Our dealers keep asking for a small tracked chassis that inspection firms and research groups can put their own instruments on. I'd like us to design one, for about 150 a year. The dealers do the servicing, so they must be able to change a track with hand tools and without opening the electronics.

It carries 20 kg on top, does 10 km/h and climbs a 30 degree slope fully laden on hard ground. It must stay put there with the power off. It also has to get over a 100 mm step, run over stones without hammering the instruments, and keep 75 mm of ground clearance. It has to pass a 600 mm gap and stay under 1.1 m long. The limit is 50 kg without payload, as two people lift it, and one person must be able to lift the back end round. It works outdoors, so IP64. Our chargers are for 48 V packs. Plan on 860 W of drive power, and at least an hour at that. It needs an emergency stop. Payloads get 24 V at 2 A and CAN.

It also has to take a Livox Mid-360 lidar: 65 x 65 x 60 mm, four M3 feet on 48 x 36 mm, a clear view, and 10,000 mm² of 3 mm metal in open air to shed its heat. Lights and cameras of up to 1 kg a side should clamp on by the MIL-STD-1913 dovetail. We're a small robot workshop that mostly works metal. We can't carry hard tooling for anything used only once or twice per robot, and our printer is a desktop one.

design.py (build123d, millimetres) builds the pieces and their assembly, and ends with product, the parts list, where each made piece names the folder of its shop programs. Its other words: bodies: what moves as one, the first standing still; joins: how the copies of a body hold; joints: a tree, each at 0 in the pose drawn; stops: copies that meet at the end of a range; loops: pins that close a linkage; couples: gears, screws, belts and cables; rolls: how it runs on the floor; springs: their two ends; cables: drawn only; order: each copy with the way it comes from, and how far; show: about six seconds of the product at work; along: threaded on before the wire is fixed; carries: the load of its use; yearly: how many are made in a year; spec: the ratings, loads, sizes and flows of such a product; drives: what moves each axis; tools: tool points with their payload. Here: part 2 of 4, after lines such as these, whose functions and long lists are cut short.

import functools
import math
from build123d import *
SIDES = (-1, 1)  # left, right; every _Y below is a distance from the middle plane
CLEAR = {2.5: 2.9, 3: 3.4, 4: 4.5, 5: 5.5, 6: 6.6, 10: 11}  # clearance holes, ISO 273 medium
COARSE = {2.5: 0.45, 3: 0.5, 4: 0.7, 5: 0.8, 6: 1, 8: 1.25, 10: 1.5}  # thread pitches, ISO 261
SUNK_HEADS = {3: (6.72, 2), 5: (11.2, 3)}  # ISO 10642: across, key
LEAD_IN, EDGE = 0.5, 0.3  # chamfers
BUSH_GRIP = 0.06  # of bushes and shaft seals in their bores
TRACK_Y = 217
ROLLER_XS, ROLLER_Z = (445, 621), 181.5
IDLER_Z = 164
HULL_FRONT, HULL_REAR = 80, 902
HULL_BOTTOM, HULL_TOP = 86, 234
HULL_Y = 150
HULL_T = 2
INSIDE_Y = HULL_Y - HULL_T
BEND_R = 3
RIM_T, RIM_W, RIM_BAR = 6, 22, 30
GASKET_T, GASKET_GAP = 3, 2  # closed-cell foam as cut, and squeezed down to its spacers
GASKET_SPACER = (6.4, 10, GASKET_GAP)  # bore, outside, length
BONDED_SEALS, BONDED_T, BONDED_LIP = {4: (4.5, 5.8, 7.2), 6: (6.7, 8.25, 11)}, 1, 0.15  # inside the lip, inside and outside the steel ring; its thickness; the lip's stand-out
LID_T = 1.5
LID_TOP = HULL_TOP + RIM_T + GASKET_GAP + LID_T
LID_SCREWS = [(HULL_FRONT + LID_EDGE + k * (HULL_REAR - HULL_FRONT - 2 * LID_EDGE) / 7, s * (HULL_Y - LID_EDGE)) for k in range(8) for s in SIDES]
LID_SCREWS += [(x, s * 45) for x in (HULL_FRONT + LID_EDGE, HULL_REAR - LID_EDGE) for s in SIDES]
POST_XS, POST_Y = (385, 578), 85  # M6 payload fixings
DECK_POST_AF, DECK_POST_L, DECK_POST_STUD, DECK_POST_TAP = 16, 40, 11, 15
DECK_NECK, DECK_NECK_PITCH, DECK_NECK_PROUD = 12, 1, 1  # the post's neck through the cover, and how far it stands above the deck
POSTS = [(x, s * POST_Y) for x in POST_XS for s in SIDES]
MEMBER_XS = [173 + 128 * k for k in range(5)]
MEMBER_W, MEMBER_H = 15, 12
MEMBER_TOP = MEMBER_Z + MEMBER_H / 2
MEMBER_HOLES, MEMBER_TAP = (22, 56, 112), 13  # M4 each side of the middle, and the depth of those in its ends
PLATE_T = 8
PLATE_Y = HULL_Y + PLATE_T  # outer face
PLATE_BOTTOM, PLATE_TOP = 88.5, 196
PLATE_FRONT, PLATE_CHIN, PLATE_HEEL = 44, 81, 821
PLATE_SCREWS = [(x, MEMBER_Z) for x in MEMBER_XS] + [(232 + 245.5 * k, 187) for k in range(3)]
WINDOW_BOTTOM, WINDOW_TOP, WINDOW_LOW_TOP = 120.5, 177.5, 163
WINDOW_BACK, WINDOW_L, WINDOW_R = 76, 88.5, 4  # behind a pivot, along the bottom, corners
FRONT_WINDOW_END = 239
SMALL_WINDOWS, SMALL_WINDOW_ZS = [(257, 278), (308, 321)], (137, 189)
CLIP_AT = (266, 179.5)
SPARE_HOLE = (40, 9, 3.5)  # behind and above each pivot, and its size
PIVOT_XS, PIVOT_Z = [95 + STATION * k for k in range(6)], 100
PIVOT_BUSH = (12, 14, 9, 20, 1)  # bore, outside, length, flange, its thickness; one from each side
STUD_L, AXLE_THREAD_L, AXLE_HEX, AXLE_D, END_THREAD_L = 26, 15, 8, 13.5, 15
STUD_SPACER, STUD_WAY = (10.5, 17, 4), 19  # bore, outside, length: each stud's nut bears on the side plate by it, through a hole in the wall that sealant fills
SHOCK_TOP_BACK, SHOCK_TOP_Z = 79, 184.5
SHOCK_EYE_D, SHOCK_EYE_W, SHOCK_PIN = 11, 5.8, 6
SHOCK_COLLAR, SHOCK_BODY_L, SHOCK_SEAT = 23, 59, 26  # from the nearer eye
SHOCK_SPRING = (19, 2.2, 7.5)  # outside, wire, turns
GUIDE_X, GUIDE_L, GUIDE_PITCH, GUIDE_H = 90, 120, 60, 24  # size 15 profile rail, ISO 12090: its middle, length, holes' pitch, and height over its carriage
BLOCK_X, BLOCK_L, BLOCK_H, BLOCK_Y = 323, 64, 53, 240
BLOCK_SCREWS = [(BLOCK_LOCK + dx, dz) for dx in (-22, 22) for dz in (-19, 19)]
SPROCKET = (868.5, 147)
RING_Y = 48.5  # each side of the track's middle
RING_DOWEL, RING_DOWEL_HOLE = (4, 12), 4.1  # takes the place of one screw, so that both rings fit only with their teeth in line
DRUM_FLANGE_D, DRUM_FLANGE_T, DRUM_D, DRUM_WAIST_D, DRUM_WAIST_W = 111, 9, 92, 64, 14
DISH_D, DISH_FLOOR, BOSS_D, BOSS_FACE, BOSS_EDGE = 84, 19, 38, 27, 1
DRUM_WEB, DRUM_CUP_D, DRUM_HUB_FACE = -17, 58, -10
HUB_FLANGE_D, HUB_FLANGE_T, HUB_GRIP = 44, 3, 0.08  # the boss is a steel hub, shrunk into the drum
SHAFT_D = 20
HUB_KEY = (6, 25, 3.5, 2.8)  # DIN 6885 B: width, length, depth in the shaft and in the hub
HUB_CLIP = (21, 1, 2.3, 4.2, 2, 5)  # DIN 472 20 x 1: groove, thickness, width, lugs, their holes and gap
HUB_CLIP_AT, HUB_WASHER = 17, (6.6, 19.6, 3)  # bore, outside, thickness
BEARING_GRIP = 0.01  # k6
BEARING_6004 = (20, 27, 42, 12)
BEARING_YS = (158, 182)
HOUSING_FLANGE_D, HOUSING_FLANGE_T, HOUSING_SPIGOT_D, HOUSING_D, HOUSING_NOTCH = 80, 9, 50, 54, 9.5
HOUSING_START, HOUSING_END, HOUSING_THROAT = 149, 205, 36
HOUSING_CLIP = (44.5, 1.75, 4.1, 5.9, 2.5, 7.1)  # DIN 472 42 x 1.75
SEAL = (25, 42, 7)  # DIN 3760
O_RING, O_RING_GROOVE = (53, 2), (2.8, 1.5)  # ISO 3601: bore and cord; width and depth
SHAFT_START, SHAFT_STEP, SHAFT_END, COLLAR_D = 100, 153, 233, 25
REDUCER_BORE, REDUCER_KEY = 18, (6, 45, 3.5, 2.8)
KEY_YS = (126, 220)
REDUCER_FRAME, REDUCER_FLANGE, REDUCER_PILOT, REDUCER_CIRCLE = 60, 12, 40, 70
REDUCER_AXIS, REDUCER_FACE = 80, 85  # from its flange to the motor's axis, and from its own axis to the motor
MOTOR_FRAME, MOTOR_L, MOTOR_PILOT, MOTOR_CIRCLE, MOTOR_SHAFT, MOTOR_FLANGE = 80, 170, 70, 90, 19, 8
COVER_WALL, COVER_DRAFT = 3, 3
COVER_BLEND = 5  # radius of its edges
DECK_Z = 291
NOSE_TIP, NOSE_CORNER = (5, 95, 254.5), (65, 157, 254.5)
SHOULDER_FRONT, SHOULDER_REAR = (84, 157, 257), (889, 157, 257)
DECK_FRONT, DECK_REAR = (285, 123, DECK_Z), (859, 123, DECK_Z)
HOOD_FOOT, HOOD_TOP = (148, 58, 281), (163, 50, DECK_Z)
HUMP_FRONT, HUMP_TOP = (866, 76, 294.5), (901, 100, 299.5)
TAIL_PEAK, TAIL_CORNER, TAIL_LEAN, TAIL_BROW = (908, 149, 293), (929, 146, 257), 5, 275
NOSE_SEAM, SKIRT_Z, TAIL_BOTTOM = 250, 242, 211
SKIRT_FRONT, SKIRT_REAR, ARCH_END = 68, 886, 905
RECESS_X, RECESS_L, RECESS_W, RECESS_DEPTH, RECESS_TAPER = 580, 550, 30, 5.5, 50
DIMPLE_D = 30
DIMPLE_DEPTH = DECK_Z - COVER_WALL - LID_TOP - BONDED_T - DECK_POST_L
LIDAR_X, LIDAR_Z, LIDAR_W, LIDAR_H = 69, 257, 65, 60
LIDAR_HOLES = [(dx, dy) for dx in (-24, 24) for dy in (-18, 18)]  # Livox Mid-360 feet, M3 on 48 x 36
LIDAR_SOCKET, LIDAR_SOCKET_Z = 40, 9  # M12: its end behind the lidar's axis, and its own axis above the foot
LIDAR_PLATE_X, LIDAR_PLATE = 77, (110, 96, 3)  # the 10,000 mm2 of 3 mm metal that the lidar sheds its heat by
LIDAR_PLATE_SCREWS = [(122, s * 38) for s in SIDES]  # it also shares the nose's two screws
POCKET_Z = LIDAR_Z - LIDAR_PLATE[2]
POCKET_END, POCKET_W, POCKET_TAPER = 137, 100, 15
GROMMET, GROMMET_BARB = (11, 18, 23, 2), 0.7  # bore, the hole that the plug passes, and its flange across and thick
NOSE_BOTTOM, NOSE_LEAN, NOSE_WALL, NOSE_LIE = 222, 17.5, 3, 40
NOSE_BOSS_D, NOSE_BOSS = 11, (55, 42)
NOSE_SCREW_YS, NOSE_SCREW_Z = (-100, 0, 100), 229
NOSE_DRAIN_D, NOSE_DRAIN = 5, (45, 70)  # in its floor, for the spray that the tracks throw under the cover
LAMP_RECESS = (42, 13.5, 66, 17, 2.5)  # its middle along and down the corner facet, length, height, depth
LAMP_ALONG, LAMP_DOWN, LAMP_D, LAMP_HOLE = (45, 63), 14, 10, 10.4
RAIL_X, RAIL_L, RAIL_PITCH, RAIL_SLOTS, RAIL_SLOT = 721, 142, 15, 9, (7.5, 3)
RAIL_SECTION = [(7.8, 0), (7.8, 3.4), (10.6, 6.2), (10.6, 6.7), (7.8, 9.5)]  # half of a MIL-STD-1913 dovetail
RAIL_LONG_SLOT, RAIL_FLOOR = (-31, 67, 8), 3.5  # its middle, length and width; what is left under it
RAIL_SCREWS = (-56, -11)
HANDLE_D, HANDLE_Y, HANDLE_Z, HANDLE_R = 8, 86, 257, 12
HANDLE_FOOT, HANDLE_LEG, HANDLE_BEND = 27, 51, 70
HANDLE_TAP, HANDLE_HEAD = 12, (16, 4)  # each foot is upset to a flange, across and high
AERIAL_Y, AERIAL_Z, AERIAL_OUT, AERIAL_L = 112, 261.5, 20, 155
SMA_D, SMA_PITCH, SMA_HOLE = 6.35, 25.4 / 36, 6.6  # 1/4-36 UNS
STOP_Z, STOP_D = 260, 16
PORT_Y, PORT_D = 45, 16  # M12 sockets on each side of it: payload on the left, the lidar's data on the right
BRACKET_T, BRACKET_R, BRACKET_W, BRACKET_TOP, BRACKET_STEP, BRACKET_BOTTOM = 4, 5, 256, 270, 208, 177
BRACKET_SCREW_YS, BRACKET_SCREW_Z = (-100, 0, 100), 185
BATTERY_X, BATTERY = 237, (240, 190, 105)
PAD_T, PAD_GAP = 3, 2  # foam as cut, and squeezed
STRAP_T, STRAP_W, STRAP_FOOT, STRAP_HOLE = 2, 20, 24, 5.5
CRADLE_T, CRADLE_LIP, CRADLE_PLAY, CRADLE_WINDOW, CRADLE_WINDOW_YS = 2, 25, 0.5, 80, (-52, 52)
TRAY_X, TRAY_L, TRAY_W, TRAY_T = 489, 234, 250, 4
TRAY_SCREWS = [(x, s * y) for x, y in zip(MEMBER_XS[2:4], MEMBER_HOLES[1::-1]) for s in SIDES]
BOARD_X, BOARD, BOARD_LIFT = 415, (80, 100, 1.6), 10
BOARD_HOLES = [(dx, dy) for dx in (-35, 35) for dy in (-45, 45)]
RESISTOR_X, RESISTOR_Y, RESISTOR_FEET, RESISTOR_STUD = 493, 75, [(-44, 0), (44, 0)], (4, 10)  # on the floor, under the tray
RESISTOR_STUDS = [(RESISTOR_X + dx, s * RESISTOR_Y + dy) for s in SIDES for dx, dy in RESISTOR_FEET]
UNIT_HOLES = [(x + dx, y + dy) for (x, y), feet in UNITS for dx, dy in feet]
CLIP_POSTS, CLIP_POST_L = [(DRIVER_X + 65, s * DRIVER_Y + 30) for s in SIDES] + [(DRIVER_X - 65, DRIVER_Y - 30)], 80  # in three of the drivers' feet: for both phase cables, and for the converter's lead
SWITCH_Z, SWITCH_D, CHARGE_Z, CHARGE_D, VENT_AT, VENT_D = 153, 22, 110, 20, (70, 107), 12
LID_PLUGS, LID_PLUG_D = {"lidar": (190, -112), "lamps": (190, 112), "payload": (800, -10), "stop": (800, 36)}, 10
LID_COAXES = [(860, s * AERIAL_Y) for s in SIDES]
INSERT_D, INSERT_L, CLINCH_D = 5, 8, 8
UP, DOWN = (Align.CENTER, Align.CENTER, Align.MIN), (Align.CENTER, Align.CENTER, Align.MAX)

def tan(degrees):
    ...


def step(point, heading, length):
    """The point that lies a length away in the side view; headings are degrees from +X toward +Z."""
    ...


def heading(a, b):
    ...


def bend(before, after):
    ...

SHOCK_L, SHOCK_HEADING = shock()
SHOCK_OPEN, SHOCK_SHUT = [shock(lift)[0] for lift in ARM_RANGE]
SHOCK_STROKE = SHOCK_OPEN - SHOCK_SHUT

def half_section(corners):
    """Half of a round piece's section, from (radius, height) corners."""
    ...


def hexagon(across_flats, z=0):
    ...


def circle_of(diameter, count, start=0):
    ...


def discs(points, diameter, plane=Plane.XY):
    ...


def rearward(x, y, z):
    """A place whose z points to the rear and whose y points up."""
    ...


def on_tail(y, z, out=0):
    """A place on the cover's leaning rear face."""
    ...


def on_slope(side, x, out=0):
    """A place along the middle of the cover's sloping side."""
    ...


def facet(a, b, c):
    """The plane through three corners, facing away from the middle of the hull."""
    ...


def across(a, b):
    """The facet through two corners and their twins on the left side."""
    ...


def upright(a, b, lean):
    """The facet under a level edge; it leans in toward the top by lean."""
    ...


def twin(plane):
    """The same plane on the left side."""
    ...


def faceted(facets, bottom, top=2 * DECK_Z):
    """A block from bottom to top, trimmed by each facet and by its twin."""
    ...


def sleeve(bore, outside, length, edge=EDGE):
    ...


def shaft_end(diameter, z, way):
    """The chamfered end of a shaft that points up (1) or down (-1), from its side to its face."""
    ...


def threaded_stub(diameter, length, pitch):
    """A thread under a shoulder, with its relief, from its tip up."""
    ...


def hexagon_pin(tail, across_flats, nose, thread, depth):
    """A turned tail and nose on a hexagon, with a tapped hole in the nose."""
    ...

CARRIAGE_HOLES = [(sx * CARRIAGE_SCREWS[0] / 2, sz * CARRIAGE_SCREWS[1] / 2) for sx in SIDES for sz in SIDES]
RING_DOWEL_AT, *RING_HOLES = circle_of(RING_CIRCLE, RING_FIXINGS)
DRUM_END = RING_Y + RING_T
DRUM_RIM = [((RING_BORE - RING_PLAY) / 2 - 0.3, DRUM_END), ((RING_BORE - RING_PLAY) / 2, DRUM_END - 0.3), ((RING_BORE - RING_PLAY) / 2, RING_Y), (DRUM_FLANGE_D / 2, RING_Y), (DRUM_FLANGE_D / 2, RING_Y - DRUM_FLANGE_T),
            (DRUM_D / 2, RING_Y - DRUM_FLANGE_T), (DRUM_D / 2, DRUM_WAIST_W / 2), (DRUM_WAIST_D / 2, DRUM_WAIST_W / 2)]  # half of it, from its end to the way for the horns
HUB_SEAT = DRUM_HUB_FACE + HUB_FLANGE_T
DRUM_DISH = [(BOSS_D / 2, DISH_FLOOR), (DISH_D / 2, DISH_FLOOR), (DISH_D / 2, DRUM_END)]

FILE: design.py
DRUM_CUP = [(DISH_D / 2, -DRUM_END), (DISH_D / 2, DRUM_WEB), (DRUM_CUP_D / 2, DRUM_WEB), (DRUM_CUP_D / 2, HUB_SEAT), (BOSS_D / 2 + LEAD_IN, HUB_SEAT), (BOSS_D / 2, HUB_SEAT + LEAD_IN)]
HUB_R = (BOSS_D + HUB_GRIP) / 2
HUB_OUTSIDE = [(HUB_R - BOSS_EDGE, BOSS_FACE), (HUB_R, BOSS_FACE - BOSS_EDGE), (HUB_R, HUB_SEAT), (HUB_FLANGE_D / 2, HUB_SEAT), (HUB_FLANGE_D / 2, DRUM_HUB_FACE)]
HUB_BORE = [(SHAFT_D / 2 + EDGE, DRUM_HUB_FACE), (SHAFT_D / 2, DRUM_HUB_FACE + EDGE), (SHAFT_D / 2, BOSS_FACE - EDGE), (SHAFT_D / 2 + EDGE, BOSS_FACE)]


def make_sprocket_drum():
    """The track's middle on z = 0, the dish toward +z; the rings' dowels on +x."""
    with BuildPart() as drum:
        revolve(half_section([*DRUM_DISH, *DRUM_RIM, *[(r, -z) for r, z in DRUM_RIM[::-1]], *DRUM_CUP]), Axis.Z)
        for way in SIDES:
            for points, diameter in ((RING_HOLES, 2.5), ([RING_DOWEL_AT], RING_DOWEL[0])):
                extrude(discs(points, diameter, Plane.XY.offset(way * RING_Y)), amount=-way * DRUM_FLANGE_T, mode=Mode.SUBTRACT)
    return drum.part


def make_sprocket_hub():
    """In the drum's coordinates; the keyway on +x."""
    with BuildPart() as hub:
        revolve(half_section([*HUB_OUTSIDE, *HUB_BORE]), Axis.Z)
        with Locations((0, 0, HUB_CLIP_AT)):
            Cylinder(HUB_CLIP[0] / 2, HUB_CLIP[1] + 0.1, align=UP, mode=Mode.SUBTRACT)
        Box(SHAFT_D / 2 + HUB_KEY[3], HUB_KEY[0], 2 * BOSS_FACE, align=(Align.MIN, Align.CENTER, Align.CENTER), mode=Mode.SUBTRACT)
    return hub.part


CLIP_Y = BEARING_YS[1] + BEARING_6004[3]
HOUSING_HOLES, REDUCER_HOLES = circle_of(REDUCER_CIRCLE, 4), circle_of(REDUCER_CIRCLE, 4, 45)
HOUSING_OUTSIDE = [(HOUSING_SPIGOT_D / 2 - LEAD_IN, HOUSING_START), (HOUSING_SPIGOT_D / 2, HOUSING_START + LEAD_IN), (HOUSING_SPIGOT_D / 2, PLATE_Y), (HOUSING_FLANGE_D / 2, PLATE_Y),
                   (HOUSING_FLANGE_D / 2, PLATE_Y + HOUSING_FLANGE_T), (HOUSING_D / 2, PLATE_Y + HOUSING_FLANGE_T), (HOUSING_D / 2, HOUSING_END - LEAD_IN), (HOUSING_D / 2 - LEAD_IN, HOUSING_END)]
HOUSING_BORE = [(BEARING_6004[2] / 2 + LEAD_IN, HOUSING_END), (BEARING_6004[2] / 2, HOUSING_END - 2 * LEAD_IN), (BEARING_6004[2] / 2, BEARING_YS[0]), (HOUSING_THROAT / 2, BEARING_YS[0])]
HOUSING_RECESS = [(HOUSING_THROAT / 2, SHAFT_STEP), (REDUCER_PILOT / 2, SHAFT_STEP), (REDUCER_PILOT / 2, HOUSING_START + LEAD_IN), (REDUCER_PILOT / 2 + LEAD_IN, HOUSING_START)]


def make_drive_housing():
    """Its z is the distance from the robot's middle, as on the shaft."""
    with BuildPart() as housing:
        revolve(half_section([*HOUSING_OUTSIDE, *HOUSING_BORE, *HOUSING_RECESS]), Axis.Z)
        with Locations((0, 0, CLIP_Y + 0.1)):
            Cylinder(HOUSING_CLIP[0] / 2, HOUSING_CLIP[1] + 0.1, align=UP, mode=Mode.SUBTRACT)
        with BuildSketch(Plane.XY.offset(PLATE_Y)):
            Circle((sum(O_RING) + O_RING_GROOVE[0]) / 2)
            Circle((sum(O_RING) - O_RING_GROOVE[0]) / 2, mode=Mode.SUBTRACT)
        extrude(amount=O_RING_GROOVE[1], mode=Mode.SUBTRACT)
        with BuildSketch():  # its own holes, and notches for the heads of the gearmotor's screws
            with Locations(*HOUSING_HOLES):
                Circle(CLEAR[5] / 2)
            with PolarLocations(REDUCER_CIRCLE / 2 + HOUSING_NOTCH / 2, 4, 45):
                SlotCenterToCenter(HOUSING_NOTCH, HOUSING_NOTCH)
        extrude(amount=HOUSING_END, mode=Mode.SUBTRACT)
    return housing.part


SHAFT_COLLAR = (BEARING_YS[0] + BEARING_6004[3], BEARING_YS[1])
SHAFT_TAIL_R, SHAFT_SEAT_R = (REDUCER_BORE - 0.02) / 2, (SHAFT_D + BEARING_GRIP) / 2
SHAFT_INNER = [(SHAFT_TAIL_R - LEAD_IN, SHAFT_START), (SHAFT_TAIL_R, SHAFT_START + LEAD_IN), (SHAFT_TAIL_R, SHAFT_STEP), (SHAFT_SEAT_R - LEAD_IN, SHAFT_STEP), (SHAFT_SEAT_R, SHAFT_STEP + LEAD_IN), (SHAFT_SEAT_R, SHAFT_COLLAR[0]), (COLLAR_D / 2, SHAFT_COLLAR[0])]
SHAFT_OUTER = [(COLLAR_D / 2, SHAFT_COLLAR[1]), (SHAFT_SEAT_R, SHAFT_COLLAR[1]), (SHAFT_SEAT_R, CLIP_Y), (SHAFT_D / 2 - 0.01, CLIP_Y), *shaft_end(SHAFT_D - 0.02, SHAFT_END, 1)]
KEYWAYS = [(KEY_YS[0], REDUCER_BORE, REDUCER_KEY[1], REDUCER_KEY), (KEY_YS[1], SHAFT_D, HUB_KEY[1] + HUB_KEY[0], HUB_KEY)]  # middle, shaft, length, key; the hub's runs out at the end


def make_drive_shaft():
    """Both keyways lie on +x."""
    with BuildPart() as shaft:
        revolve(half_section([(0, SHAFT_START), *SHAFT_INNER, *SHAFT_OUTER, (0, SHAFT_END)]), Axis.Z)
        for z, diameter, length, (width, _, depth, _) in KEYWAYS:
            with BuildSketch(Plane.YZ.offset(diameter / 2 - depth)):
                with Locations((0, z)):
                    SlotOverall(length, width, rotation=90)
            extrude(amount=depth, mode=Mode.SUBTRACT)
        with Locations((0, 0, SHAFT_END)):
            Hole(6 / 2, END_THREAD_L)
    return shaft.part


SLEEVE_L = TRACK_Y + DRUM_HUB_FACE - CLIP_Y


def make_seal_sleeve():
    """Spaces the hub off the outer bearing, and is the lip seal's land."""
    return sleeve(SHAFT_D, SEAL[0], SLEEVE_L, LEAD_IN)


def make_hub_washer():
    """Draws the hub onto the shaft by its circlip, whose groove allows the screw 4 N m."""
    return sleeve(*HUB_WASHER)


# Hull: its plates are drawn in the side view, with the robot's z as their y


def mirrored(corners):
    return [*corners, *[(-x, y) for x, y in corners[::-1]]]


def bent_strip(line, thickness, radii):
    """The section of bent sheet whose outer face follows line, with the metal on its left."""
    ways = [heading(a, b) for a, b in zip(line, line[1:])]
    turns = [bend(a, b) for a, b in zip(ways, ways[1:])]
    inner = [step(p, way + turn / 2 + 90, thickness / math.cos(math.radians(turn / 2))) for p, way, turn in zip(line, ways[:1] + ways, [0, *turns, 0])]
    with BuildSketch(mode=Mode.PRIVATE) as section:
        Polygon(*line, *inner[::-1], align=None)
        for outer_corner, inner_corner, turn in zip(line[1:], inner[1:], turns):
            for corner, outside in ((outer_corner, turn > 0), (inner_corner, turn < 0)):
                fillet(section.vertices().sort_by_distance((*corner, 0))[0], radii + thickness * outside)
    return section.sketch


FLOOR_LINE = [(HULL_FRONT, HULL_TOP), (HULL_FRONT, HULL_BOTTOM), (HULL_REAR, HULL_BOTTOM), (HULL_REAR, HULL_TOP)]
FRONT_HOLES = [(y, NOSE_SCREW_Z, CLEAR[4]) for y in NOSE_SCREW_YS]
REAR_HOLES = [(0, SWITCH_Z, SWITCH_D + 0.3), (0, CHARGE_Z, CHARGE_D + 0.3), (*VENT_AT, VENT_D + 0.3), *[(y, BRACKET_SCREW_Z, CLINCH_D) for y in BRACKET_SCREW_YS]]


def make_hull_floor():
    """Front wall, floor and rear wall in one bent sheet."""
    with BuildPart() as floor:
        extrude(Plane.XZ * bent_strip(FLOOR_LINE, HULL_T, BEND_R), amount=INSIDE_Y, both=True)
        for x, holes in ((HULL_FRONT, FRONT_HOLES), (HULL_REAR, REAR_HOLES)):
            for y, z, diameter in holes:
                extrude(discs([(y, z)], diameter, Plane.YZ.offset(x)), amount=HULL_T, both=True, mode=Mode.SUBTRACT)
        extrude(discs(RESISTOR_STUDS, RESISTOR_STUD[0], Plane.XY.offset(HULL_BOTTOM)), amount=HULL_T, mode=Mode.SUBTRACT)
    return floor.part


SHOCK_TOPS = [(x + SHOCK_TOP_BACK, SHOCK_TOP_Z) for x in PIVOT_XS]
STUD_HOLES = [(x, PIVOT_Z) for x in PIVOT_XS] + [(x, ROLLER_Z) for x in ROLLER_XS] + SHOCK_TOPS
DRIVE_HOLES, HOUSING_TAPS = [[(SPROCKET[0] + dx, SPROCKET[1] + dz) for dx, dz in holes] for holes in (REDUCER_HOLES, HOUSING_HOLES)]
BLOCK_HOLES = [(BLOCK_X + dx, IDLER_Z + dz) for dx, dz in BLOCK_SCREWS]
GUIDE_HOLES = [(GUIDE_X + s * GUIDE_PITCH / 2, IDLER_Z) for s in SIDES]
SPARE_HOLES = [(x + SPARE_HOLE[0], PIVOT_Z + SPARE_HOLE[1]) for x in PIVOT_XS]


def make_hull_wall():
    with BuildPart() as wall:
        with BuildSketch() as outline:
            Polygon(*FLOOR_LINE, align=None)
            fillet(outline.vertices().group_by(Axis.Y)[0], BEND_R + HULL_T)
        extrude(amount=HULL_T)
        for points, diameter in ((STUD_HOLES, STUD_WAY), (PLATE_SCREWS + [CLIP_AT], 5), (DRIVE_HOLES + BLOCK_HOLES, 6), ([SPROCKET], HOUSING_SPIGOT_D + 1)):
            extrude(discs(points, diameter), amount=HULL_T, mode=Mode.SUBTRACT)
    return wall.part


def plate_windows():
    """Corners of each window; their slanting edges follow the shock absorbers."""
    slant = lambda x, z: (x + (z - WINDOW_BOTTOM) / tan(SHOCK_HEADING), z)
    fronts = [x + WINDOW_BACK for x in PIVOT_XS]
    between = lambda x, top: [slant(x, WINDOW_BOTTOM), slant(x + WINDOW_L, WINDOW_BOTTOM), slant(x + WINDOW_L, top), slant(x, top)]
    z0, z1 = SMALL_WINDOW_ZS
    return [[slant(fronts[0], WINDOW_BOTTOM), (FRONT_WINDOW_END, WINDOW_BOTTOM), (FRONT_WINDOW_END, WINDOW_TOP), slant(fronts[0], WINDOW_TOP)],
            *[[(x0, z0), (x1, z0), (x1, z1), (x0, z1)] for x0, x1 in SMALL_WINDOWS],
            [*between(fronts[2], WINDOW_TOP)[:3], (ROLLER_XS[0] + 22, WINDOW_TOP), (ROLLER_XS[0] + 10, WINDOW_LOW_TOP), slant(fronts[2], WINDOW_LOW_TOP)],
            between(fronts[3], WINDOW_LOW_TOP), between(fronts[4], WINDOW_TOP)]


def plate_outline():
    end = PLATE_TOP - SPROCKET[1]
    heel = (PLATE_HEEL, PLATE_BOTTOM)
    touch = step(SPROCKET, heading(SPROCKET, heel) + math.degrees(math.acos(end / math.dist(SPROCKET, heel))), end)
    with BuildSketch() as outline:
        with BuildLine():
            FilletPolyline((SPROCKET[0], PLATE_TOP), (PLATE_FRONT, PLATE_TOP), (PLATE_FRONT, PLATE_BOTTOM + PLATE_CHIN - PLATE_FRONT), (PLATE_CHIN, PLATE_BOTTOM), heel, touch, radius=10)
            ThreePointArc(touch, (SPROCKET[0] + end, SPROCKET[1]), (SPROCKET[0], PLATE_TOP))
        make_face()
        for corners in plate_windows():
            with BuildSketch(mode=Mode.SUBTRACT) as window:
                Polygon(*corners, align=None)
                fillet(window.vertices(), WINDOW_R if corners[0][1] == WINDOW_BOTTOM else 1)
        with Locations(SPROCKET):
            Circle(HOUSING_SPIGOT_D / 2 + 0.15, mode=Mode.SUBTRACT)
    return outline.sketch


def make_side_plate():
    with BuildPart() as plate:
        extrude(plate_outline(), amount=PLATE_T)
        for points, diameter in ((STUD_HOLES, 10), (GUIDE_HOLES, 4), (HOUSING_TAPS, 5), (PLATE_SCREWS, CLEAR[4]), (DRIVE_HOLES + BLOCK_HOLES, CLEAR[5]), (SPARE_HOLES, SPARE_HOLE[2])):
            extrude(discs(points, diameter), amount=PLATE_T, mode=Mode.SUBTRACT)
        chamfer([edge for edge in plate.edges().filter_by(GeomType.CIRCLE) if edge.is_closed and abs(edge.radius - 5) < 0.01], LEAD_IN)
    return plate.part


def make_cross_member():
    with BuildPart() as member:
        Box(MEMBER_W, 2 * INSIDE_Y, MEMBER_H)
        with Locations(*[(0, s * y) for y in MEMBER_HOLES for s in SIDES]):
            Hole(4 / 2)
        for s in SIDES:
            extrude(discs([(0, 0)], 4, Plane.XZ.offset(s * INSIDE_Y)), amount=-s * MEMBER_TAP, mode=Mode.SUBTRACT)
    return member.part


def hull_plan(open_bays):
    """The hull from above; the rim and its gasket leave three bays between the bars that carry the payload."""
    edges = [HULL_FRONT + RIM_W, *[x + s * RIM_BAR / 2 for x in POST_XS for s in SIDES], HULL_REAR - RIM_W]
    with BuildSketch() as plan:
        with Locations(((HULL_FRONT + HULL_REAR) / 2, 0)):
            RectangleRounded(HULL_REAR - HULL_FRONT, 2 * HULL_Y, 2)
        for front, back in zip(edges[::2], edges[1::2]) if open_bays else ():
            with Locations(((front + back) / 2, 0)):
                RectangleRounded(back - front, 2 * (HULL_Y - RIM_W), 6, mode=Mode.SUBTRACT)
    return plan.sketch


def hull_top(open_bays, thickness, holes):
    with BuildPart() as sheet:
        extrude(hull_plan(open_bays), amount=thickness)
        for points, diameter in holes:
            extrude(discs(points, diameter), amount=thickness, mode=Mode.SUBTRACT)
    return sheet.part


def make_hull_rim():
    return hull_top(True, RIM_T, [(LID_SCREWS, 4), (POSTS, 6)])


def make_lid_gasket():
    return hull_top(True, GASKET_T, [(LID_SCREWS + POSTS, GASKET_SPACER[1])])


def make_lid():
    return hull_top(False, LID_T, [(LID_SCREWS, CLEAR[4]), (POSTS, CLEAR[6]), (LID_PLUGS.values(), LID_PLUG_D + 0.2), (LID_COAXES, SMA_HOLE)])


DECK_POST_TAIL = threaded_stub(6, DECK_POST_STUD, COARSE[6])
DECK_POST_TOP = DECK_Z + DECK_NECK_PROUD - LID_TOP - BONDED_T
DECK_POST_NOSE = [(DECK_NECK / 2, DECK_POST_L), (DECK_NECK / 2, DECK_POST_TOP - LEAD_IN), (DECK_NECK / 2 - LEAD_IN, DECK_POST_TOP)]


def make_payload_post():
    """The payload is screwed onto its end, clear of the cover, which a nut on its neck holds."""
    return hexagon_pin(DECK_POST_TAIL, DECK_POST_AF, DECK_POST_NOSE, 6, DECK_POST_TAP)


BOARD_POSTS = [(BOARD_X + dx, dy) for dx, dy in BOARD_HOLES]


def tray_outline():
    with BuildSketch() as outline:
        with Locations((TRAY_X, 0)):
            RectangleRounded(TRAY_L, TRAY_W, 3)
        with Locations(*TRAY_SCREWS):
            Circle(5 / 2, mode=Mode.SUBTRACT)
    return outline.sketch


def make_tray():
    """Carries the electrics and spreads the drivers' heat."""
    with BuildPart() as tray:
        extrude(tray_outline(), amount=TRAY_T)
        for points, diameter in ((UNIT_HOLES, 4), (BOARD_POSTS, 3)):
            extrude(discs(points, diameter), amount=TRAY_T, mode=Mode.SUBTRACT)
    return tray.part


STRAP_LINE = mirrored([(-BATTERY[1] / 2 - STRAP_T - STRAP_FOOT - 0.5, 0), (-BATTERY[1] / 2 - 0.5, 0), (-BATTERY[1] / 2 - 0.5, PAD_GAP + BATTERY[2] - STRAP_T)])


def make_battery_strap():
    """Lies in a groove across the pack's top."""
    with BuildPart() as strap:
        extrude(Plane.YZ * bent_strip(STRAP_LINE, STRAP_T, STRAP_T), amount=STRAP_W / 2, both=True)
        extrude(discs([(0, s * MEMBER_HOLES[2]) for s in SIDES], STRAP_HOLE), amount=STRAP_T, mode=Mode.SUBTRACT)
    return strap.part


CRADLE_W = 2 * STRAP_LINE[-1][0]
CRADLE_ENDS = [BATTERY_X + s * (BATTERY[0] / 2 + CRADLE_PLAY + CRADLE_T) for s in SIDES]
CRADLE_LINE = [(CRADLE_ENDS[0], MEMBER_TOP + CRADLE_LIP), *[(x, MEMBER_TOP) for x in CRADLE_ENDS], (CRADLE_ENDS[1], MEMBER_TOP + CRADLE_LIP)]
STRAP_SCREWS = [(x, s * MEMBER_HOLES[2]) for x in MEMBER_XS[:2] for s in SIDES]
CRADLE_HOLES = [(STRAP_SCREWS, CLEAR[4]), ([(BATTERY_X, y) for y in CRADLE_WINDOW_YS], CRADLE_WINDOW)]


def make_battery_cradle():
    """Its upturned ends stop the pack fore and aft; it shares the straps' screws."""
    with BuildPart() as cradle:
        extrude(Plane.XZ * bent_strip(CRADLE_LINE, CRADLE_T, CRADLE_T), amount=CRADLE_W / 2, both=True)
        for points, diameter in CRADLE_HOLES:
            extrude(discs(points, diameter, Plane.XY.offset(MEMBER_TOP)), amount=CRADLE_T, mode=Mode.SUBTRACT)
    return cradle.part


def make_battery_pad():
    with BuildPart() as pad:
        Box(MEMBER_W, BATTERY[1] - 10, PAD_T, align=UP)
    return pad.part


def make_control_board():
    """The vehicle control unit."""
    with BuildPart() as board:
        with BuildSketch():
            RectangleRounded(*BOARD[:2], 3)
            with Locations(*BOARD_HOLES):
                Circle(3.2 / 2, mode=Mode.SUBTRACT)
        extrude(amount=BOARD[2])
    return board.part

# Cover


@functools.cache
def cover_body(inset, bottom):
    """The cover's shape as a solid, or the room in it: hull, hood and tail, less the recesses."""
    brow = (TAIL_CORNER[0] - (TAIL_BROW - TAIL_CORNER[2]) * tan(TAIL_LEAN), TAIL_CORNER[1], TAIL_BROW)
    skirt = [upright(SHOULDER_FRONT, SHOULDER_REAR, COVER_DRAFT), upright(SHOULDER_REAR, TAIL_CORNER, COVER_DRAFT), Plane(on_tail(0, TAIL_BROW)), across(brow, HUMP_TOP)]
    top = [across(DECK_FRONT, DECK_REAR), facet(SHOULDER_FRONT, SHOULDER_REAR, DECK_FRONT)]
    nose = [across(NOSE_TIP, HOOD_FOOT), facet(NOSE_TIP, SHOULDER_FRONT, DECK_FRONT), upright(NOSE_TIP, NOSE_CORNER, COVER_DRAFT), upright(NOSE_TIP, (NOSE_TIP[0], 0, NOSE_TIP[2]), COVER_DRAFT)]
    hood = [across(HOOD_FOOT, HOOD_TOP), facet(HOOD_FOOT, HOOD_TOP, DECK_FRONT)]
    tail = [across(HUMP_FRONT, HUMP_TOP), Plane(HUMP_FRONT, z_dir=(-1, 0, tan(30))), facet(DECK_REAR, TAIL_PEAK, HUMP_TOP), facet(DECK_REAR, SHOULDER_REAR, TAIL_PEAK)]
    blend = COVER_BLEND  # the facets are laid this far under the face, and grown back to it with round edges
    with BuildPart() as body:
        for facets, foot in ((top + nose, bottom - blend), (top + hood, NOSE_SEAM - blend), (tail, SKIRT_Z)):
            add(faceted([plane.offset(-blend) for plane in skirt + facets], foot))
        for side in SIDES:
            floor = 2 * (RECESS_DEPTH * tan(RECESS_TAPER) - blend * tan((90 - RECESS_TAPER) / 2))
            with BuildSketch(Plane(on_slope(side, RECESS_X, -RECESS_DEPTH - blend))):
                Rectangle(RECESS_L - floor, RECESS_W - floor)
            extrude(amount=RECESS_DEPTH + 0.1, taper=-RECESS_TAPER, mode=Mode.SUBTRACT)
        with BuildSketch(Plane.XY.offset(POCKET_Z - blend)):  # the lidar's pocket drains to the front
            grow = 2 * blend * tan((90 - POCKET_TAPER) / 2)
            Rectangle(2 * POCKET_END + grow, POCKET_W + grow)
        extrude(amount=DECK_Z - POCKET_Z, taper=-POCKET_TAPER, mode=Mode.SUBTRACT)
        with Locations(*[(x, y, DECK_Z - DIMPLE_DEPTH - blend) for x, y in POSTS]):
            Cone(DIMPLE_D / 2 - DIMPLE_DEPTH + blend * tan(22.5), DIMPLE_D / 2 + blend * tan(22.5), DIMPLE_DEPTH, align=UP, mode=Mode.SUBTRACT)
        offset(amount=blend - inset, kind=Kind.ARC)
        split(bisect_by=Plane.XY.offset(bottom))
    return body.part


COVER_EDGE = [(0, NOSE_SEAM), (SKIRT_FRONT, NOSE_SEAM), (SKIRT_FRONT, SKIRT_Z), (SKIRT_REAR, SKIRT_Z), (ARCH_END, TAIL_BOTTOM)]
TAIL_HOLES = [(0, STOP_Z, STOP_D + 0.25), *[(s * y, z, diameter) for s in SIDES for y, z, diameter in ((PORT_Y, STOP_Z, PORT_D + 0.25), (HANDLE_Y, HANDLE_Z, HANDLE_HEAD[0] + 2), (AERIAL_Y, AERIAL_Z, SMA_HOLE))]]


NOSE_BOSSES = [(NOSE_BOSS[0], s * NOSE_BOSS[1]) for s in SIDES]
SOCKET_PLACE = rearward(LIDAR_X + LIDAR_SOCKET, 0, LIDAR_Z + LIDAR_SOCKET_Z)
GROMMET_PLACE = Pos(POCKET_END + (SOCKET_PLACE.position.Z - POCKET_Z) * tan(POCKET_TAPER), 0, SOCKET_PLACE.position.Z) * Rot(0, POCKET_TAPER - 90, 0)


def cover_holes():
    """Each hole's place on the outer face, and its size."""
    return [(GROMMET_PLACE, GROMMET[1]), *[(Pos(x, y, DECK_Z - DIMPLE_DEPTH), DECK_NECK + 1) for x, y in POSTS], *[(Pos(*at, POCKET_Z), 5.5) for at in NOSE_BOSSES + LIDAR_PLATE_SCREWS], *[(on_tail(y, z), d) for y, z, d in TAIL_HOLES],
            *[(on_slope(s, RAIL_X + along, -RECESS_DEPTH), CLEAR[4]) for s in SIDES for along in RAIL_SCREWS]]


def make_cover():
    with BuildPart() as cover:
        add(cover_body(0, TAIL_BOTTOM))
        add(cover_body(COVER_WALL, TAIL_BOTTOM - 1), mode=Mode.SUBTRACT)
        with BuildSketch(Plane.XZ):
            Polygon(*COVER_EDGE, (ARCH_END, 0), (0, 0), align=None)
        extrude(amount=2 * HULL_Y, both=True, mode=Mode.SUBTRACT)
        for place, diameter in cover_holes():
            with Locations(place):
                Cylinder(diameter / 2, 2 * COVER_WALL + 1, mode=Mode.SUBTRACT)
    return cover.part


LIDAR_FEET = [(LIDAR_X + dx, dy) for dx, dy in LIDAR_HOLES]


def lidar_plate_outline():
    with BuildSketch() as outline:
        with Locations((LIDAR_PLATE_X, 0)):
            RectangleRounded(*LIDAR_PLATE[:2], 4)
        with Locations(*NOSE_BOSSES, *LIDAR_PLATE_SCREWS):
            Circle(CLEAR[4] / 2, mode=Mode.SUBTRACT)
    return outline.sketch


def make_lidar_plate():
    """Lies open to the air in the cover's pocket; the lidar's screws are sunk in its underside."""
    with BuildPart() as plate:
        extrude(lidar_plate_outline(), amount=LIDAR_PLATE[2])
        with Locations(*[Pos(*at) * Rot(180, 0, 0) for at in LIDAR_FEET]):
            CounterSinkHole(CLEAR[3] / 2, SUNK_HEADS[3][0] / 2, counter_sink_angle=90)
    return plate.part


def under_seam(a, b):
    """The nose's facet that leans back from the cover's edge between two corners."""
    return upright((*a[:2], NOSE_SEAM), (*b[:2], NOSE_SEAM), -NOSE_LEAN)


def on_corner(side, along, down, out=0):
    """A place on the nose's corner facet, from its top front end."""
    plane = under_seam(NOSE_TIP, NOSE_CORNER)
    plane = plane if side > 0 else twin(plane)
    return Location(plane) * Pos(along, -math.copysign(down, plane.y_dir.Z), out)


def make_nose():
    """The undercut chin with the lamps; it carries the cover's front."""
    front, corner, flank = under_seam(NOSE_TIP, (NOSE_TIP[0], 0)), under_seam(NOSE_TIP, NOSE_CORNER), under_seam(NOSE_CORNER, SHOULDER_FRONT)
    along, down, length, height, depth = LAMP_RECESS
    back = lambda x: Plane.YZ.offset(x)
    with BuildPart() as nose:
        add(faceted([front, corner, flank, back(SKIRT_FRONT - 0.5)], NOSE_BOTTOM, NOSE_SEAM))
        add(faceted([front, corner, flank, back(HULL_FRONT), Plane((0, HULL_Y, 0), z_dir=(0, 1, 0))], NOSE_BOTTOM, SKIRT_Z - 1))
        add(faceted([front.offset(-NOSE_WALL), corner.offset(-NOSE_WALL - depth), flank.offset(-NOSE_WALL - 2), back(HULL_FRONT - NOSE_WALL), Plane((0, HULL_Y - NOSE_WALL, 0), z_dir=(0, 1, 0))], NOSE_BOTTOM + NOSE_WALL), mode=Mode.SUBTRACT)
        for side in SIDES:
            with BuildSketch(Plane(on_corner(side, along, down, -depth))):
                RectangleRounded(length, height, 1.5)
            extrude(amount=depth, mode=Mode.SUBTRACT)
            with Locations(*[on_corner(side, at, LAMP_DOWN, -depth) for at in LAMP_ALONG]):
                Hole(LAMP_HOLE / 2, NOSE_WALL + 1)
            with Locations((NOSE_BOSS[0], side * NOSE_BOSS[1], POCKET_Z - COVER_WALL)):
                Cylinder(NOSE_BOSS_D / 2, POCKET_Z - COVER_WALL - NOSE_BOTTOM - 1, align=DOWN)
                Hole(INSERT_D / 2, INSERT_L + 2)
            with Locations((NOSE_DRAIN[0], side * NOSE_DRAIN[1], NOSE_BOTTOM + NOSE_WALL)):
                Hole(NOSE_DRAIN_D / 2, NOSE_WALL)
        for y in NOSE_SCREW_YS:
            with Locations(rearward(HULL_FRONT, y, NOSE_SCREW_Z)):
                Box(NOSE_BOSS_D, 2 * (NOSE_SCREW_Z - NOSE_BOTTOM), INSERT_L + 4, align=DOWN)
                Hole(INSERT_D / 2, INSERT_L + 2)
    with BuildPart() as laid:  # from corner to corner of the printer's bed
        add(nose.part, rotation=(0, 0, NOSE_LIE))
    return laid.part


RAIL_H = RAIL_SECTION[-1][1]
RAIL_SLOT_XS = [(k - RAIL_SLOTS // 2) * RAIL_PITCH for k in range(RAIL_SLOTS)]


def make_rail():
    with BuildPart() as rail:
        with BuildSketch(Plane.YZ):
            Polygon(*mirrored(RAIL_SECTION), align=None)
        extrude(amount=RAIL_L / 2, both=True)
        with Locations(*[(x, 0, RAIL_H) for x in RAIL_SLOT_XS]):
            Box(RAIL_SLOT[0], RAIL_L, RAIL_SLOT[1], align=DOWN, mode=Mode.SUBTRACT)
        with BuildSketch(Plane.XY.offset(RAIL_FLOOR)):
            with Locations((RAIL_LONG_SLOT[0], 0)):
                SlotOverall(*RAIL_LONG_SLOT[1:])
        extrude(amount=RAIL_H, mode=Mode.SUBTRACT)
        with Locations(*[(x, 0) for x in RAIL_SCREWS]):
            Hole(CLEAR[4] / 2)
    return rail.part


def make_handle():
    """Its feet on z = 0, its bar toward +y."""
    z, y = step((HANDLE_FOOT, 0), HANDLE_BEND, HANDLE_LEG)
    leg = [(HANDLE_Y, 0, 0), (HANDLE_Y, 0, HANDLE_FOOT), (HANDLE_Y, y, z)]
    with BuildPart() as handle:
        with BuildLine() as path:
            FilletPolyline(*leg, *[(-x, y, z) for x, y, z in leg[::-1]], radius=HANDLE_R)
        sweep(discs([(HANDLE_Y, 0)], HANDLE_D), path.line)
        extrude(discs([(s * HANDLE_Y, 0) for s in SIDES], HANDLE_HEAD[0]), amount=HANDLE_HEAD[1])
        extrude(discs([(s * HANDLE_Y, 0) for s in SIDES], 5), amount=HANDLE_TAP, mode=Mode.SUBTRACT)
    return handle.part


def behind_tail(z):
    """The point of the cover's inner rear face at a height."""
    return (TAIL_CORNER[0] - (z - TAIL_CORNER[2]) * tan(TAIL_LEAN) - COVER_WALL / math.cos(math.radians(TAIL_LEAN)), z)


BRACKET_LINE = [(HULL_REAR + BRACKET_T, BRACKET_BOTTOM), (HULL_REAR + BRACKET_T, BRACKET_STEP - BRACKET_T), behind_tail(BRACKET_STEP - BRACKET_T), behind_tail(BRACKET_TOP)]
BRACKET_HOLES = [*[(y, STOP_Z, 30) for y in (-PORT_Y, 0, PORT_Y)], *[(s * HANDLE_Y, HANDLE_Z, CLEAR[5]) for s in SIDES], *[(s * AERIAL_Y, AERIAL_Z, SMA_HOLE) for s in SIDES]]


def make_tail_bracket():
    """Leads the handle's pull into the hull, and backs the aerials."""
    with BuildPart() as bracket:
        extrude(Plane.XZ * bent_strip(BRACKET_LINE, BRACKET_T, BRACKET_R), amount=BRACKET_W / 2, both=True)
        for y, z, diameter in BRACKET_HOLES:
            with Locations(on_tail(y, z, -COVER_WALL)):
                Hole(diameter / 2, BRACKET_T)
        with Locations(*[rearward(HULL_REAR + BRACKET_T, y, BRACKET_SCREW_Z) for y in BRACKET_SCREW_YS]):
            Hole(CLEAR[5] / 2, BRACKET_T)
    return bracket.part


# Standard parts

BUTTON_HEADS = {3: (5.7, 1.65, 2), 4: (7.6, 2.2, 2.5), 6: (10.5, 3.3, 4)}  # ISO 7380: across, high, key
CAP_HEADS = {2.5: (4.5, 2.5, 2), 4: (7, 4, 3), 5: (8.5, 5, 4), 6: (10, 6, 5)}  # ISO 4762
LOCK_NUTS = {4: (7, 3.2, 5), 8: (13, 6.8, 9.2), 10: (16, 8.4, 11.4)}  # ISO 10511: across flats, height of the hexagon and in all
# Panel nuts: thread, across flats, height, pitch
SMA_NUT, LAMP_NUT, LID_PLUG_NUT, VENT_NUT, DECK_NUT = (SMA_D, 8, 2, SMA_PITCH), (LAMP_D, 12, 2, 0.75), (LID_PLUG_D, 12, 2, 0.75), (VENT_D, 15, 2.8, 1.5), (DECK_NECK, 17, 4, DECK_NECK_PITCH)
STOP_NUT, PORT_NUT, CHARGE_NUT, SWITCH_NUT = (STOP_D, 19, 2.5, 1), (PORT_D, 19, 2.8, 1.5), (CHARGE_D, 24, 3, 1), (SWITCH_D, 27, 3, 1.5)
BOARD_STANDOFF, CLIP_STANDOFF = (3, 5.5, BOARD_LIFT, 6, 7), (4, 7, CLIP_POST_L, 8, 10)  # thread, across flats, length, stud, depth of the tapped hole
END_SCREW, EYE_SCREW = (6, 12, 13.6, 1.2), (4, 6, 9.4, 0.8)  # ISO 7380-2: thread, length, flange across and thick
P_CLIP, PHASE_CLIP = (5.5, 12, 1.6, 11), (9, 12, 1.6, 13)  # cable, width, both legs, from the screw to the cable


def socket_screw(diameter, length, head, key):
    """Bears on z = 0; head is its section from the shank to the top."""
    with BuildPart() as screw:
        revolve(half_section([(0, -length), *shaft_end(diameter, -length, -1)[::-1], (diameter / 2, 0), *head, (0, head[-1][1])]), Axis.Z)
        extrude(hexagon(key, head[-1][1]), amount=-0.6 * head[-1][1], mode=Mode.SUBTRACT)
    return screw.part


def make_button_screw(diameter, length):
    wide, high, key = BUTTON_HEADS[diameter]
    return socket_screw(diameter, length, [(wide / 2, 0), (wide / 2, 0.15 * high), (0.4 * wide, 0.6 * high), (0.22 * wide, high)], key)


def make_cap_screw(diameter, length):
    wide, high, key = CAP_HEADS[diameter]
    return socket_screw(diameter, length, [(wide / 2, 0), (wide / 2, 0.9 * high), (0.45 * wide, high)], key)


def make_flanged_screw(size):
    diameter, length, flange, thick = size
    wide, high, key = BUTTON_HEADS[diameter]
    return socket_screw(diameter, length, [(flange / 2, 0), (flange / 2, thick), (wide / 2, thick), (0.4 * wide, 0.75 * high), (0.25 * wide, high)], key)


def make_sunk_screw(diameter, length):
    """Its top on z = 0."""
    wide, key = SUNK_HEADS[diameter]
    with BuildPart() as screw:
        revolve(half_section([(0, -length), *shaft_end(diameter, -length, -1)[::-1], (diameter / 2, (diameter - wide) / 2), (wide / 2, 0), (0, 0)]), Axis.Z)
        extrude(hexagon(key), amount=-0.6 * key, mode=Mode.SUBTRACT)
    return screw.part


def make_set_screw(diameter, length):
    with BuildPart() as screw:
        Cylinder(diameter / 2, length, align=DOWN)
        extrude(hexagon(diameter / 2), amount=-0.39 * length, mode=Mode.SUBTRACT)
    return screw.part


def make_lock_nut(diameter):
    flats, low, high = LOCK_NUTS[diameter]
    with BuildPart() as nut:
        extrude(hexagon(flats), amount=low)
        Cylinder(0.47 * flats, high, align=UP)
        Hole(diameter / 2)
    return nut.part


def plain_nut(diameter, flats, high):
    with BuildPart() as nut:
        extrude(hexagon(flats), amount=high)
        Hole(diameter / 2)
    return nut.part


def make_panel_nut(size):
    return plain_nut(*size[:3])


def turned(corners):
    with BuildPart() as body:
        revolve(half_section(corners), Axis.Z)
    return body.part


def make_clinch_nut():
    """Closed at its end; its shoulder lies on the sheet, z = 0."""
    return turned([(2.5, -1.4), (CLINCH_D / 2, -1.4), (CLINCH_D / 2, 0), (4.8, 0), (4.8, 3), (3.2, 3), (3.2, 9.8), (0, 9.8), (0, 7), (2.5, 7)])


def make_bonded_ring(thread):
    return sleeve(*BONDED_SEALS[thread][1:], BONDED_T, 0)


def make_bonded_lip(thread):
    """As it is before the screw squeezes it flush with its ring."""
    r, w = BONDED_SEALS[thread][0] / 2, BONDED_SEALS[thread][1] / 2 - 0.01
    half = [(r, 0.3 * BONDED_T), (r + (w - r) / 4, -BONDED_LIP), ((r + w) / 2, -BONDED_LIP), (w, 0)]
    return turned([*half, *[(x, BONDED_T - z) for x, z in half[::-1]]])


def make_insert():
    return turned([(2, -INSERT_L), (INSERT_D / 2, -INSERT_L), (INSERT_D / 2, 0), (2, 0)])


def make_rod(diameter, length, edge=0):
    """A stud or dowel, from z = 0 up."""
    with BuildPart() as rod:
        Cylinder(diameter / 2, length, align=UP)
        if edge:
            chamfer(rod.edges().filter_by(GeomType.CIRCLE), edge)
    return rod.part


def make_standoff(size):
    diameter, flats, length, stud, depth = size
    with BuildPart() as standoff:
        extrude(hexagon(flats), amount=length)
        Cylinder(diameter / 2, stud, align=DOWN)
        with Locations((0, 0, length)):
            Hole(diameter / 2, depth)
    return standoff.part


def make_inner_ring(bearing):
    return sleeve(bearing[0], bearing[1], bearing[3], 0)


def make_outer_ring(bearing):
    return sleeve(bearing[1] + 0.1, bearing[2], bearing[3])


def make_pivot_bush():
    bore, outside, length, flange, thick = PIVOT_BUSH
    outside += BUSH_GRIP
    return turned([(bore / 2, thick), (bore / 2, thick - length), (outside / 2, thick - length), (outside / 2, 0), (flange / 2, 0), (flange / 2, thick)])


def make_circlip(size):
    groove, thick, width, lug, hole, gap = size
    with BuildPart() as clip:
        with BuildSketch():
            Circle(groove / 2)
            Circle(groove / 2 - width, mode=Mode.SUBTRACT)
            with Locations(*[step((0, 0), s * math.degrees((gap + lug) / (groove - lug)), (groove - lug) / 2 - 0.1) for s in SIDES]):
                Circle(lug / 2)
                Circle(hole / 2, mode=Mode.SUBTRACT)
            Rectangle(groove, gap, align=(Align.MIN, Align.CENTER), mode=Mode.SUBTRACT)
        extrude(amount=thick)
    return clip.part


def make_shaft_seal():
    """Its closed face on z = 0."""
    bore, outside, width = SEAL[0] / 2, (SEAL[1] + BUSH_GRIP) / 2, SEAL[2]
    return turned([(bore, 0), (outside, 0), (outside, width), (outside - 2, width), (outside - 2, 2), (bore + 2.5, 2), (bore + 2.5, width - 1), (bore, width - 1)])


def make_o_ring():
    with BuildPart() as ring:
        Torus(sum(O_RING) / 2, O_RING[1] / 2)
    return ring.part


def make_key(size, outline):
    """Lies along x on the floor of its keyway, z = 0; its outline has round or square ends."""
    with BuildPart() as key:
        with BuildSketch():
            outline(size[1], size[0])
        extrude(amount=size[0])
        chamfer(key.faces().sort_by(Axis.Z)[0].edges() + key.faces().sort_by(Axis.Z)[-1].edges(), 0.3)
    return key.part


def make_p_clip(size):
    cable, width, legs, reach = size
    with BuildPart() as clip:
        with BuildSketch(Plane.XZ):
            with Locations((reach / 2 - 2.5, legs / 2)):
                Rectangle(reach + 5, legs)
            with Locations((reach, cable / 2 + legs)):
                Circle(cable / 2 + legs - 0.01)
                Circle(cable / 2, mode=Mode.SUBTRACT)
        extrude(amount=width / 2, both=True)
        Hole(5.3 / 2)
    return clip.part


def make_grommet():
    """Pushed in from behind, round the plug's boot; the cover's outer face is on z = 0."""
    bore, hole, flange, thick = GROMMET
    return turned([(bore / 2, thick), (hole / 2 - LEAD_IN, thick), (hole / 2 + GROMMET_BARB, 0), (hole / 2, 0), (hole / 2, -COVER_WALL),
                   (flange / 2, -COVER_WALL), (flange / 2, -COVER_WALL - thick), (bore / 2, -COVER_WALL - thick)])


# Profile rail and carriage: the rail's foot is on z = 0, and both run along x

GUIDE_SECTION = [(7.5, 0), (7.5, 7), (5.5, 9), (5.5, 10), (7.5, 12), (7.5, 14), (6.5, 15)]  # half of it
GUIDE_COUNTERBORE = (7.5, 5.3)
CARRIAGE_L, CARRIAGE_BODY, CARRIAGE_GAP = 69, 32, 4.3  # over its seals and scrapers
CARRIAGE_FLANGE = (39.4, 47, 8.9)


def make_guide_rail():
    with BuildPart() as rail:
        with BuildSketch(Plane.YZ):
            Polygon(*mirrored(GUIDE_SECTION), align=None)
        extrude(amount=GUIDE_L / 2, both=True)
        with Locations((0, 0, GUIDE_SECTION[-1][1])), GridLocations(GUIDE_PITCH, 0, 2, 1):
            CounterBoreHole(CLEAR[4] / 2, GUIDE_COUNTERBORE[0] / 2, GUIDE_COUNTERBORE[1])
    return rail.part


def make_guide_carriage():
    with BuildPart() as carriage:
        with Locations((0, 0, CARRIAGE_GAP)):
            Box(CARRIAGE_L, CARRIAGE_BODY, GUIDE_H - CARRIAGE_GAP - 1, align=UP)
        with Locations((0, 0, GUIDE_H)):
            Box(*CARRIAGE_FLANGE, align=DOWN)
            with Locations(*CARRIAGE_HOLES):
                Hole(5 / 2, CARRIAGE_FLANGE[2])
        with BuildSketch(Plane.YZ):
            Polygon(*mirrored(GUIDE_SECTION), align=None)
            offset(amount=0.04, kind=Kind.INTERSECTION)
        extrude(amount=CARRIAGE_L, both=True, mode=Mode.SUBTRACT)
    return carriage.part


# Shock absorber: each part has its eye on the origin, about z, and runs along +x toward the other eye

PISTON_D, PISTON_L, PISTON_ROD, GLAND_L = 10, 4, 4, 5


def shock_part(corners):
    with BuildPart() as part:
        with BuildSketch():
            Polygon(*corners, align=None)
        revolve(axis=Axis.X)
        with BuildSketch():
            Circle(SHOCK_EYE_D / 2)
            Polygon((0, -SHOCK_EYE_D / 2), (corners[1][0] + 1, -corners[1][1]), (corners[1][0] + 1, corners[1][1]), (0, SHOCK_EYE_D / 2), align=None)
            Circle(SHOCK_PIN / 2 + 0.03, mode=Mode.SUBTRACT)
        extrude(amount=SHOCK_EYE_W / 2, both=True)
    return part.part


def make_shock_body():
    collar, gland, top = SHOCK_SPRING[0] / 2, SHOCK_BODY_L - GLAND_L, SHOCK_BODY_L - GLAND_L - PISTON_L - SHOCK_STROKE
    return shock_part([(8, 0), (8, 7.5), (9, 8.5), (SHOCK_COLLAR - 5, 8.5), (SHOCK_COLLAR - 5, 6.25), (SHOCK_COLLAR - 4, 6.25), (SHOCK_COLLAR - 4, collar), (SHOCK_COLLAR, collar), (SHOCK_COLLAR, 6.25), (SHOCK_BODY_L - 1, 6.25), (SHOCK_BODY_L, 5),
                       (SHOCK_BODY_L, PISTON_ROD / 2 + 0.03), (gland, PISTON_ROD / 2 + 0.03), (gland, PISTON_D / 2 + 0.03), (top, PISTON_D / 2 + 0.03), (top, 0)])


def make_shock_rod():
    seat, piston = SHOCK_SPRING[0] / 2, SHOCK_OPEN - SHOCK_BODY_L + GLAND_L
    return shock_part([(6, 0), (6, 2.8), (SHOCK_SEAT - 7, 2.8), (SHOCK_SEAT - 2, seat), (SHOCK_SEAT, seat), (SHOCK_SEAT, 6.25), (SHOCK_SEAT + 3, 6.25), (SHOCK_SEAT + 3, PISTON_ROD / 2),
                       (piston, PISTON_ROD / 2), (piston, PISTON_D / 2), (piston + PISTON_L, PISTON_D / 2), (piston + PISTON_L, 0)])


SHOCK_SPRING_L = SHOCK_L - SHOCK_COLLAR - SHOCK_SEAT


def make_shock_spring(size):
    """Along z from its lower seat."""
    outside, wire, turns = size
    with BuildPart() as spring:
        with BuildLine():
            coil = Helix((SHOCK_SPRING_L - wire) / turns, SHOCK_SPRING_L - wire, (outside - wire) / 2, center=(0, 0, wire / 2))
        with BuildSketch(Plane(coil @ 0, z_dir=coil % 0)):
            Circle(wire / 2)
        sweep(path=coil, is_frenet=True)
    return spring.part


# Reducer and motor. The reducer's flange is on z = 0 and its motor toward +x; the motor's face is on z = 0

REDUCER_OUTPUT_D, REDUCER_PILOT_H, REDUCER_DEPTH = 28, 4.5, 54
OUTPUT_COLLAR = (42, 14, 26)
REDUCER_HUB, REDUCER_COLLAR = (30, 4, 40), (42, 28, 40)  # the input's hub and its bearing: across, from, to
MOTOR_HOLES = circle_of(MOTOR_CIRCLE, 4, 45)
MOTOR_BORE, MOTOR_NOSE, MOTOR_BRAKE, MOTOR_ENCODER = 70, 35, (100, 132), (140, 160)
MOTOR_SOCKETS = {"phases": (14, -40, 16), "brake": (-14, -116, 10), "encoder": (-14, -150, 12)}  # x, z and size on its top
PHASE_ELBOW = (12, 20)  # the phases' socket is angled forward: its axis above the top, and its reach
SOCKET_H = 6


def make_reducer_housing():
    motor_face = Plane((REDUCER_FACE, 0, -REDUCER_AXIS), x_dir=(0, 1, 0), z_dir=(1, 0, 0))
    with BuildPart() as housing:
        with BuildSketch():
            RectangleRounded(REDUCER_FRAME, REDUCER_FRAME, 2)
            with Locations(*REDUCER_HOLES):
                Circle(5 / 2, mode=Mode.SUBTRACT)
        extrude(amount=-REDUCER_FLANGE)
        Cylinder(REDUCER_PILOT / 2 - 0.02, REDUCER_PILOT_H, align=UP)
        Cylinder(REDUCER_FRAME / 2 - 1, REDUCER_AXIS, align=DOWN)
        with Locations((0, 0, -REDUCER_AXIS)):
            Box(REDUCER_FRAME, REDUCER_FRAME, REDUCER_FRAME)
        with BuildSketch(motor_face):
            RectangleRounded(MOTOR_FRAME, MOTOR_FRAME, 4)
            with Locations(*MOTOR_HOLES):
                Circle(5 / 2, mode=Mode.SUBTRACT)
        extrude(amount=-REDUCER_FLANGE)
        extrude(discs([(0, 0)], REDUCER_FRAME - 4, motor_face), amount=-REDUCER_FACE)
        for diameter, depth in ((MOTOR_PILOT + 0.04, 3.5), (REDUCER_HUB[0] + 0.1, REDUCER_HUB[2] + 0.1), (12.1, REDUCER_FACE)):
            extrude(discs([(0, 0)], diameter, motor_face), amount=-depth, mode=Mode.SUBTRACT)
        extrude(discs([(0, 0)], REDUCER_COLLAR[0] + 0.1, motor_face.offset(0.1 - REDUCER_COLLAR[1])), amount=REDUCER_COLLAR[1] - REDUCER_COLLAR[2] - 0.2, mode=Mode.SUBTRACT)
        with Locations((0, 0, REDUCER_PILOT_H)):
            Hole(REDUCER_OUTPUT_D / 2 + 0.05, REDUCER_PILOT_H + REDUCER_AXIS + 12.1)
        extrude(discs([(0, 0)], OUTPUT_COLLAR[0] + 0.1, Plane.XY.offset(0.1 - OUTPUT_COLLAR[1])), amount=OUTPUT_COLLAR[1] - OUTPUT_COLLAR[2] - 0.2, mode=Mode.SUBTRACT)
    return housing.part


def make_reducer_output():
    """A hollow shaft with its keyway on +x."""
    mouth = REDUCER_PILOT_H - 0.5
    with BuildPart() as output:
        extrude(discs([(0, 0)], OUTPUT_COLLAR[0], Plane.XY.offset(-OUTPUT_COLLAR[1])), amount=OUTPUT_COLLAR[1] - OUTPUT_COLLAR[2])
        with Locations((0, 0, mouth)):
            Cylinder(REDUCER_OUTPUT_D / 2, mouth + REDUCER_AXIS + 12, align=DOWN)
            CounterSinkHole(REDUCER_BORE / 2, REDUCER_BORE / 2 + 2 * LEAD_IN, REDUCER_DEPTH, 90)
            Box(REDUCER_BORE / 2 + REDUCER_KEY[3], REDUCER_KEY[0], REDUCER_DEPTH, align=(Align.MIN, Align.CENTER, Align.MAX), mode=Mode.SUBTRACT)
    return output.part


MOTOR_KEY = (6, 21.5 - MOTOR_SHAFT / 2)  # DIN 6885: wide, and its top from the axis


def make_reducer_input():
    (wide, start, end), (bearing, collar, _) = REDUCER_HUB, REDUCER_COLLAR
    with BuildPart() as shaft:
        revolve(half_section([(MOTOR_SHAFT / 2, start), (wide / 2, start), (wide / 2, collar), (bearing / 2, collar), (bearing / 2, end), (6, end), (6, REDUCER_FACE - REDUCER_OUTPUT_D / 2 - 1), (0, REDUCER_FACE - REDUCER_OUTPUT_D / 2 - 1), (0, MOTOR_NOSE + 1), (MOTOR_SHAFT / 2, MOTOR_NOSE + 1)]), Axis.Z)
        Box(MOTOR_KEY[1] + 0.3, MOTOR_KEY[0], MOTOR_NOSE + 1, align=(Align.MIN, Align.CENTER, Align.MIN), mode=Mode.SUBTRACT)
    return shaft.part
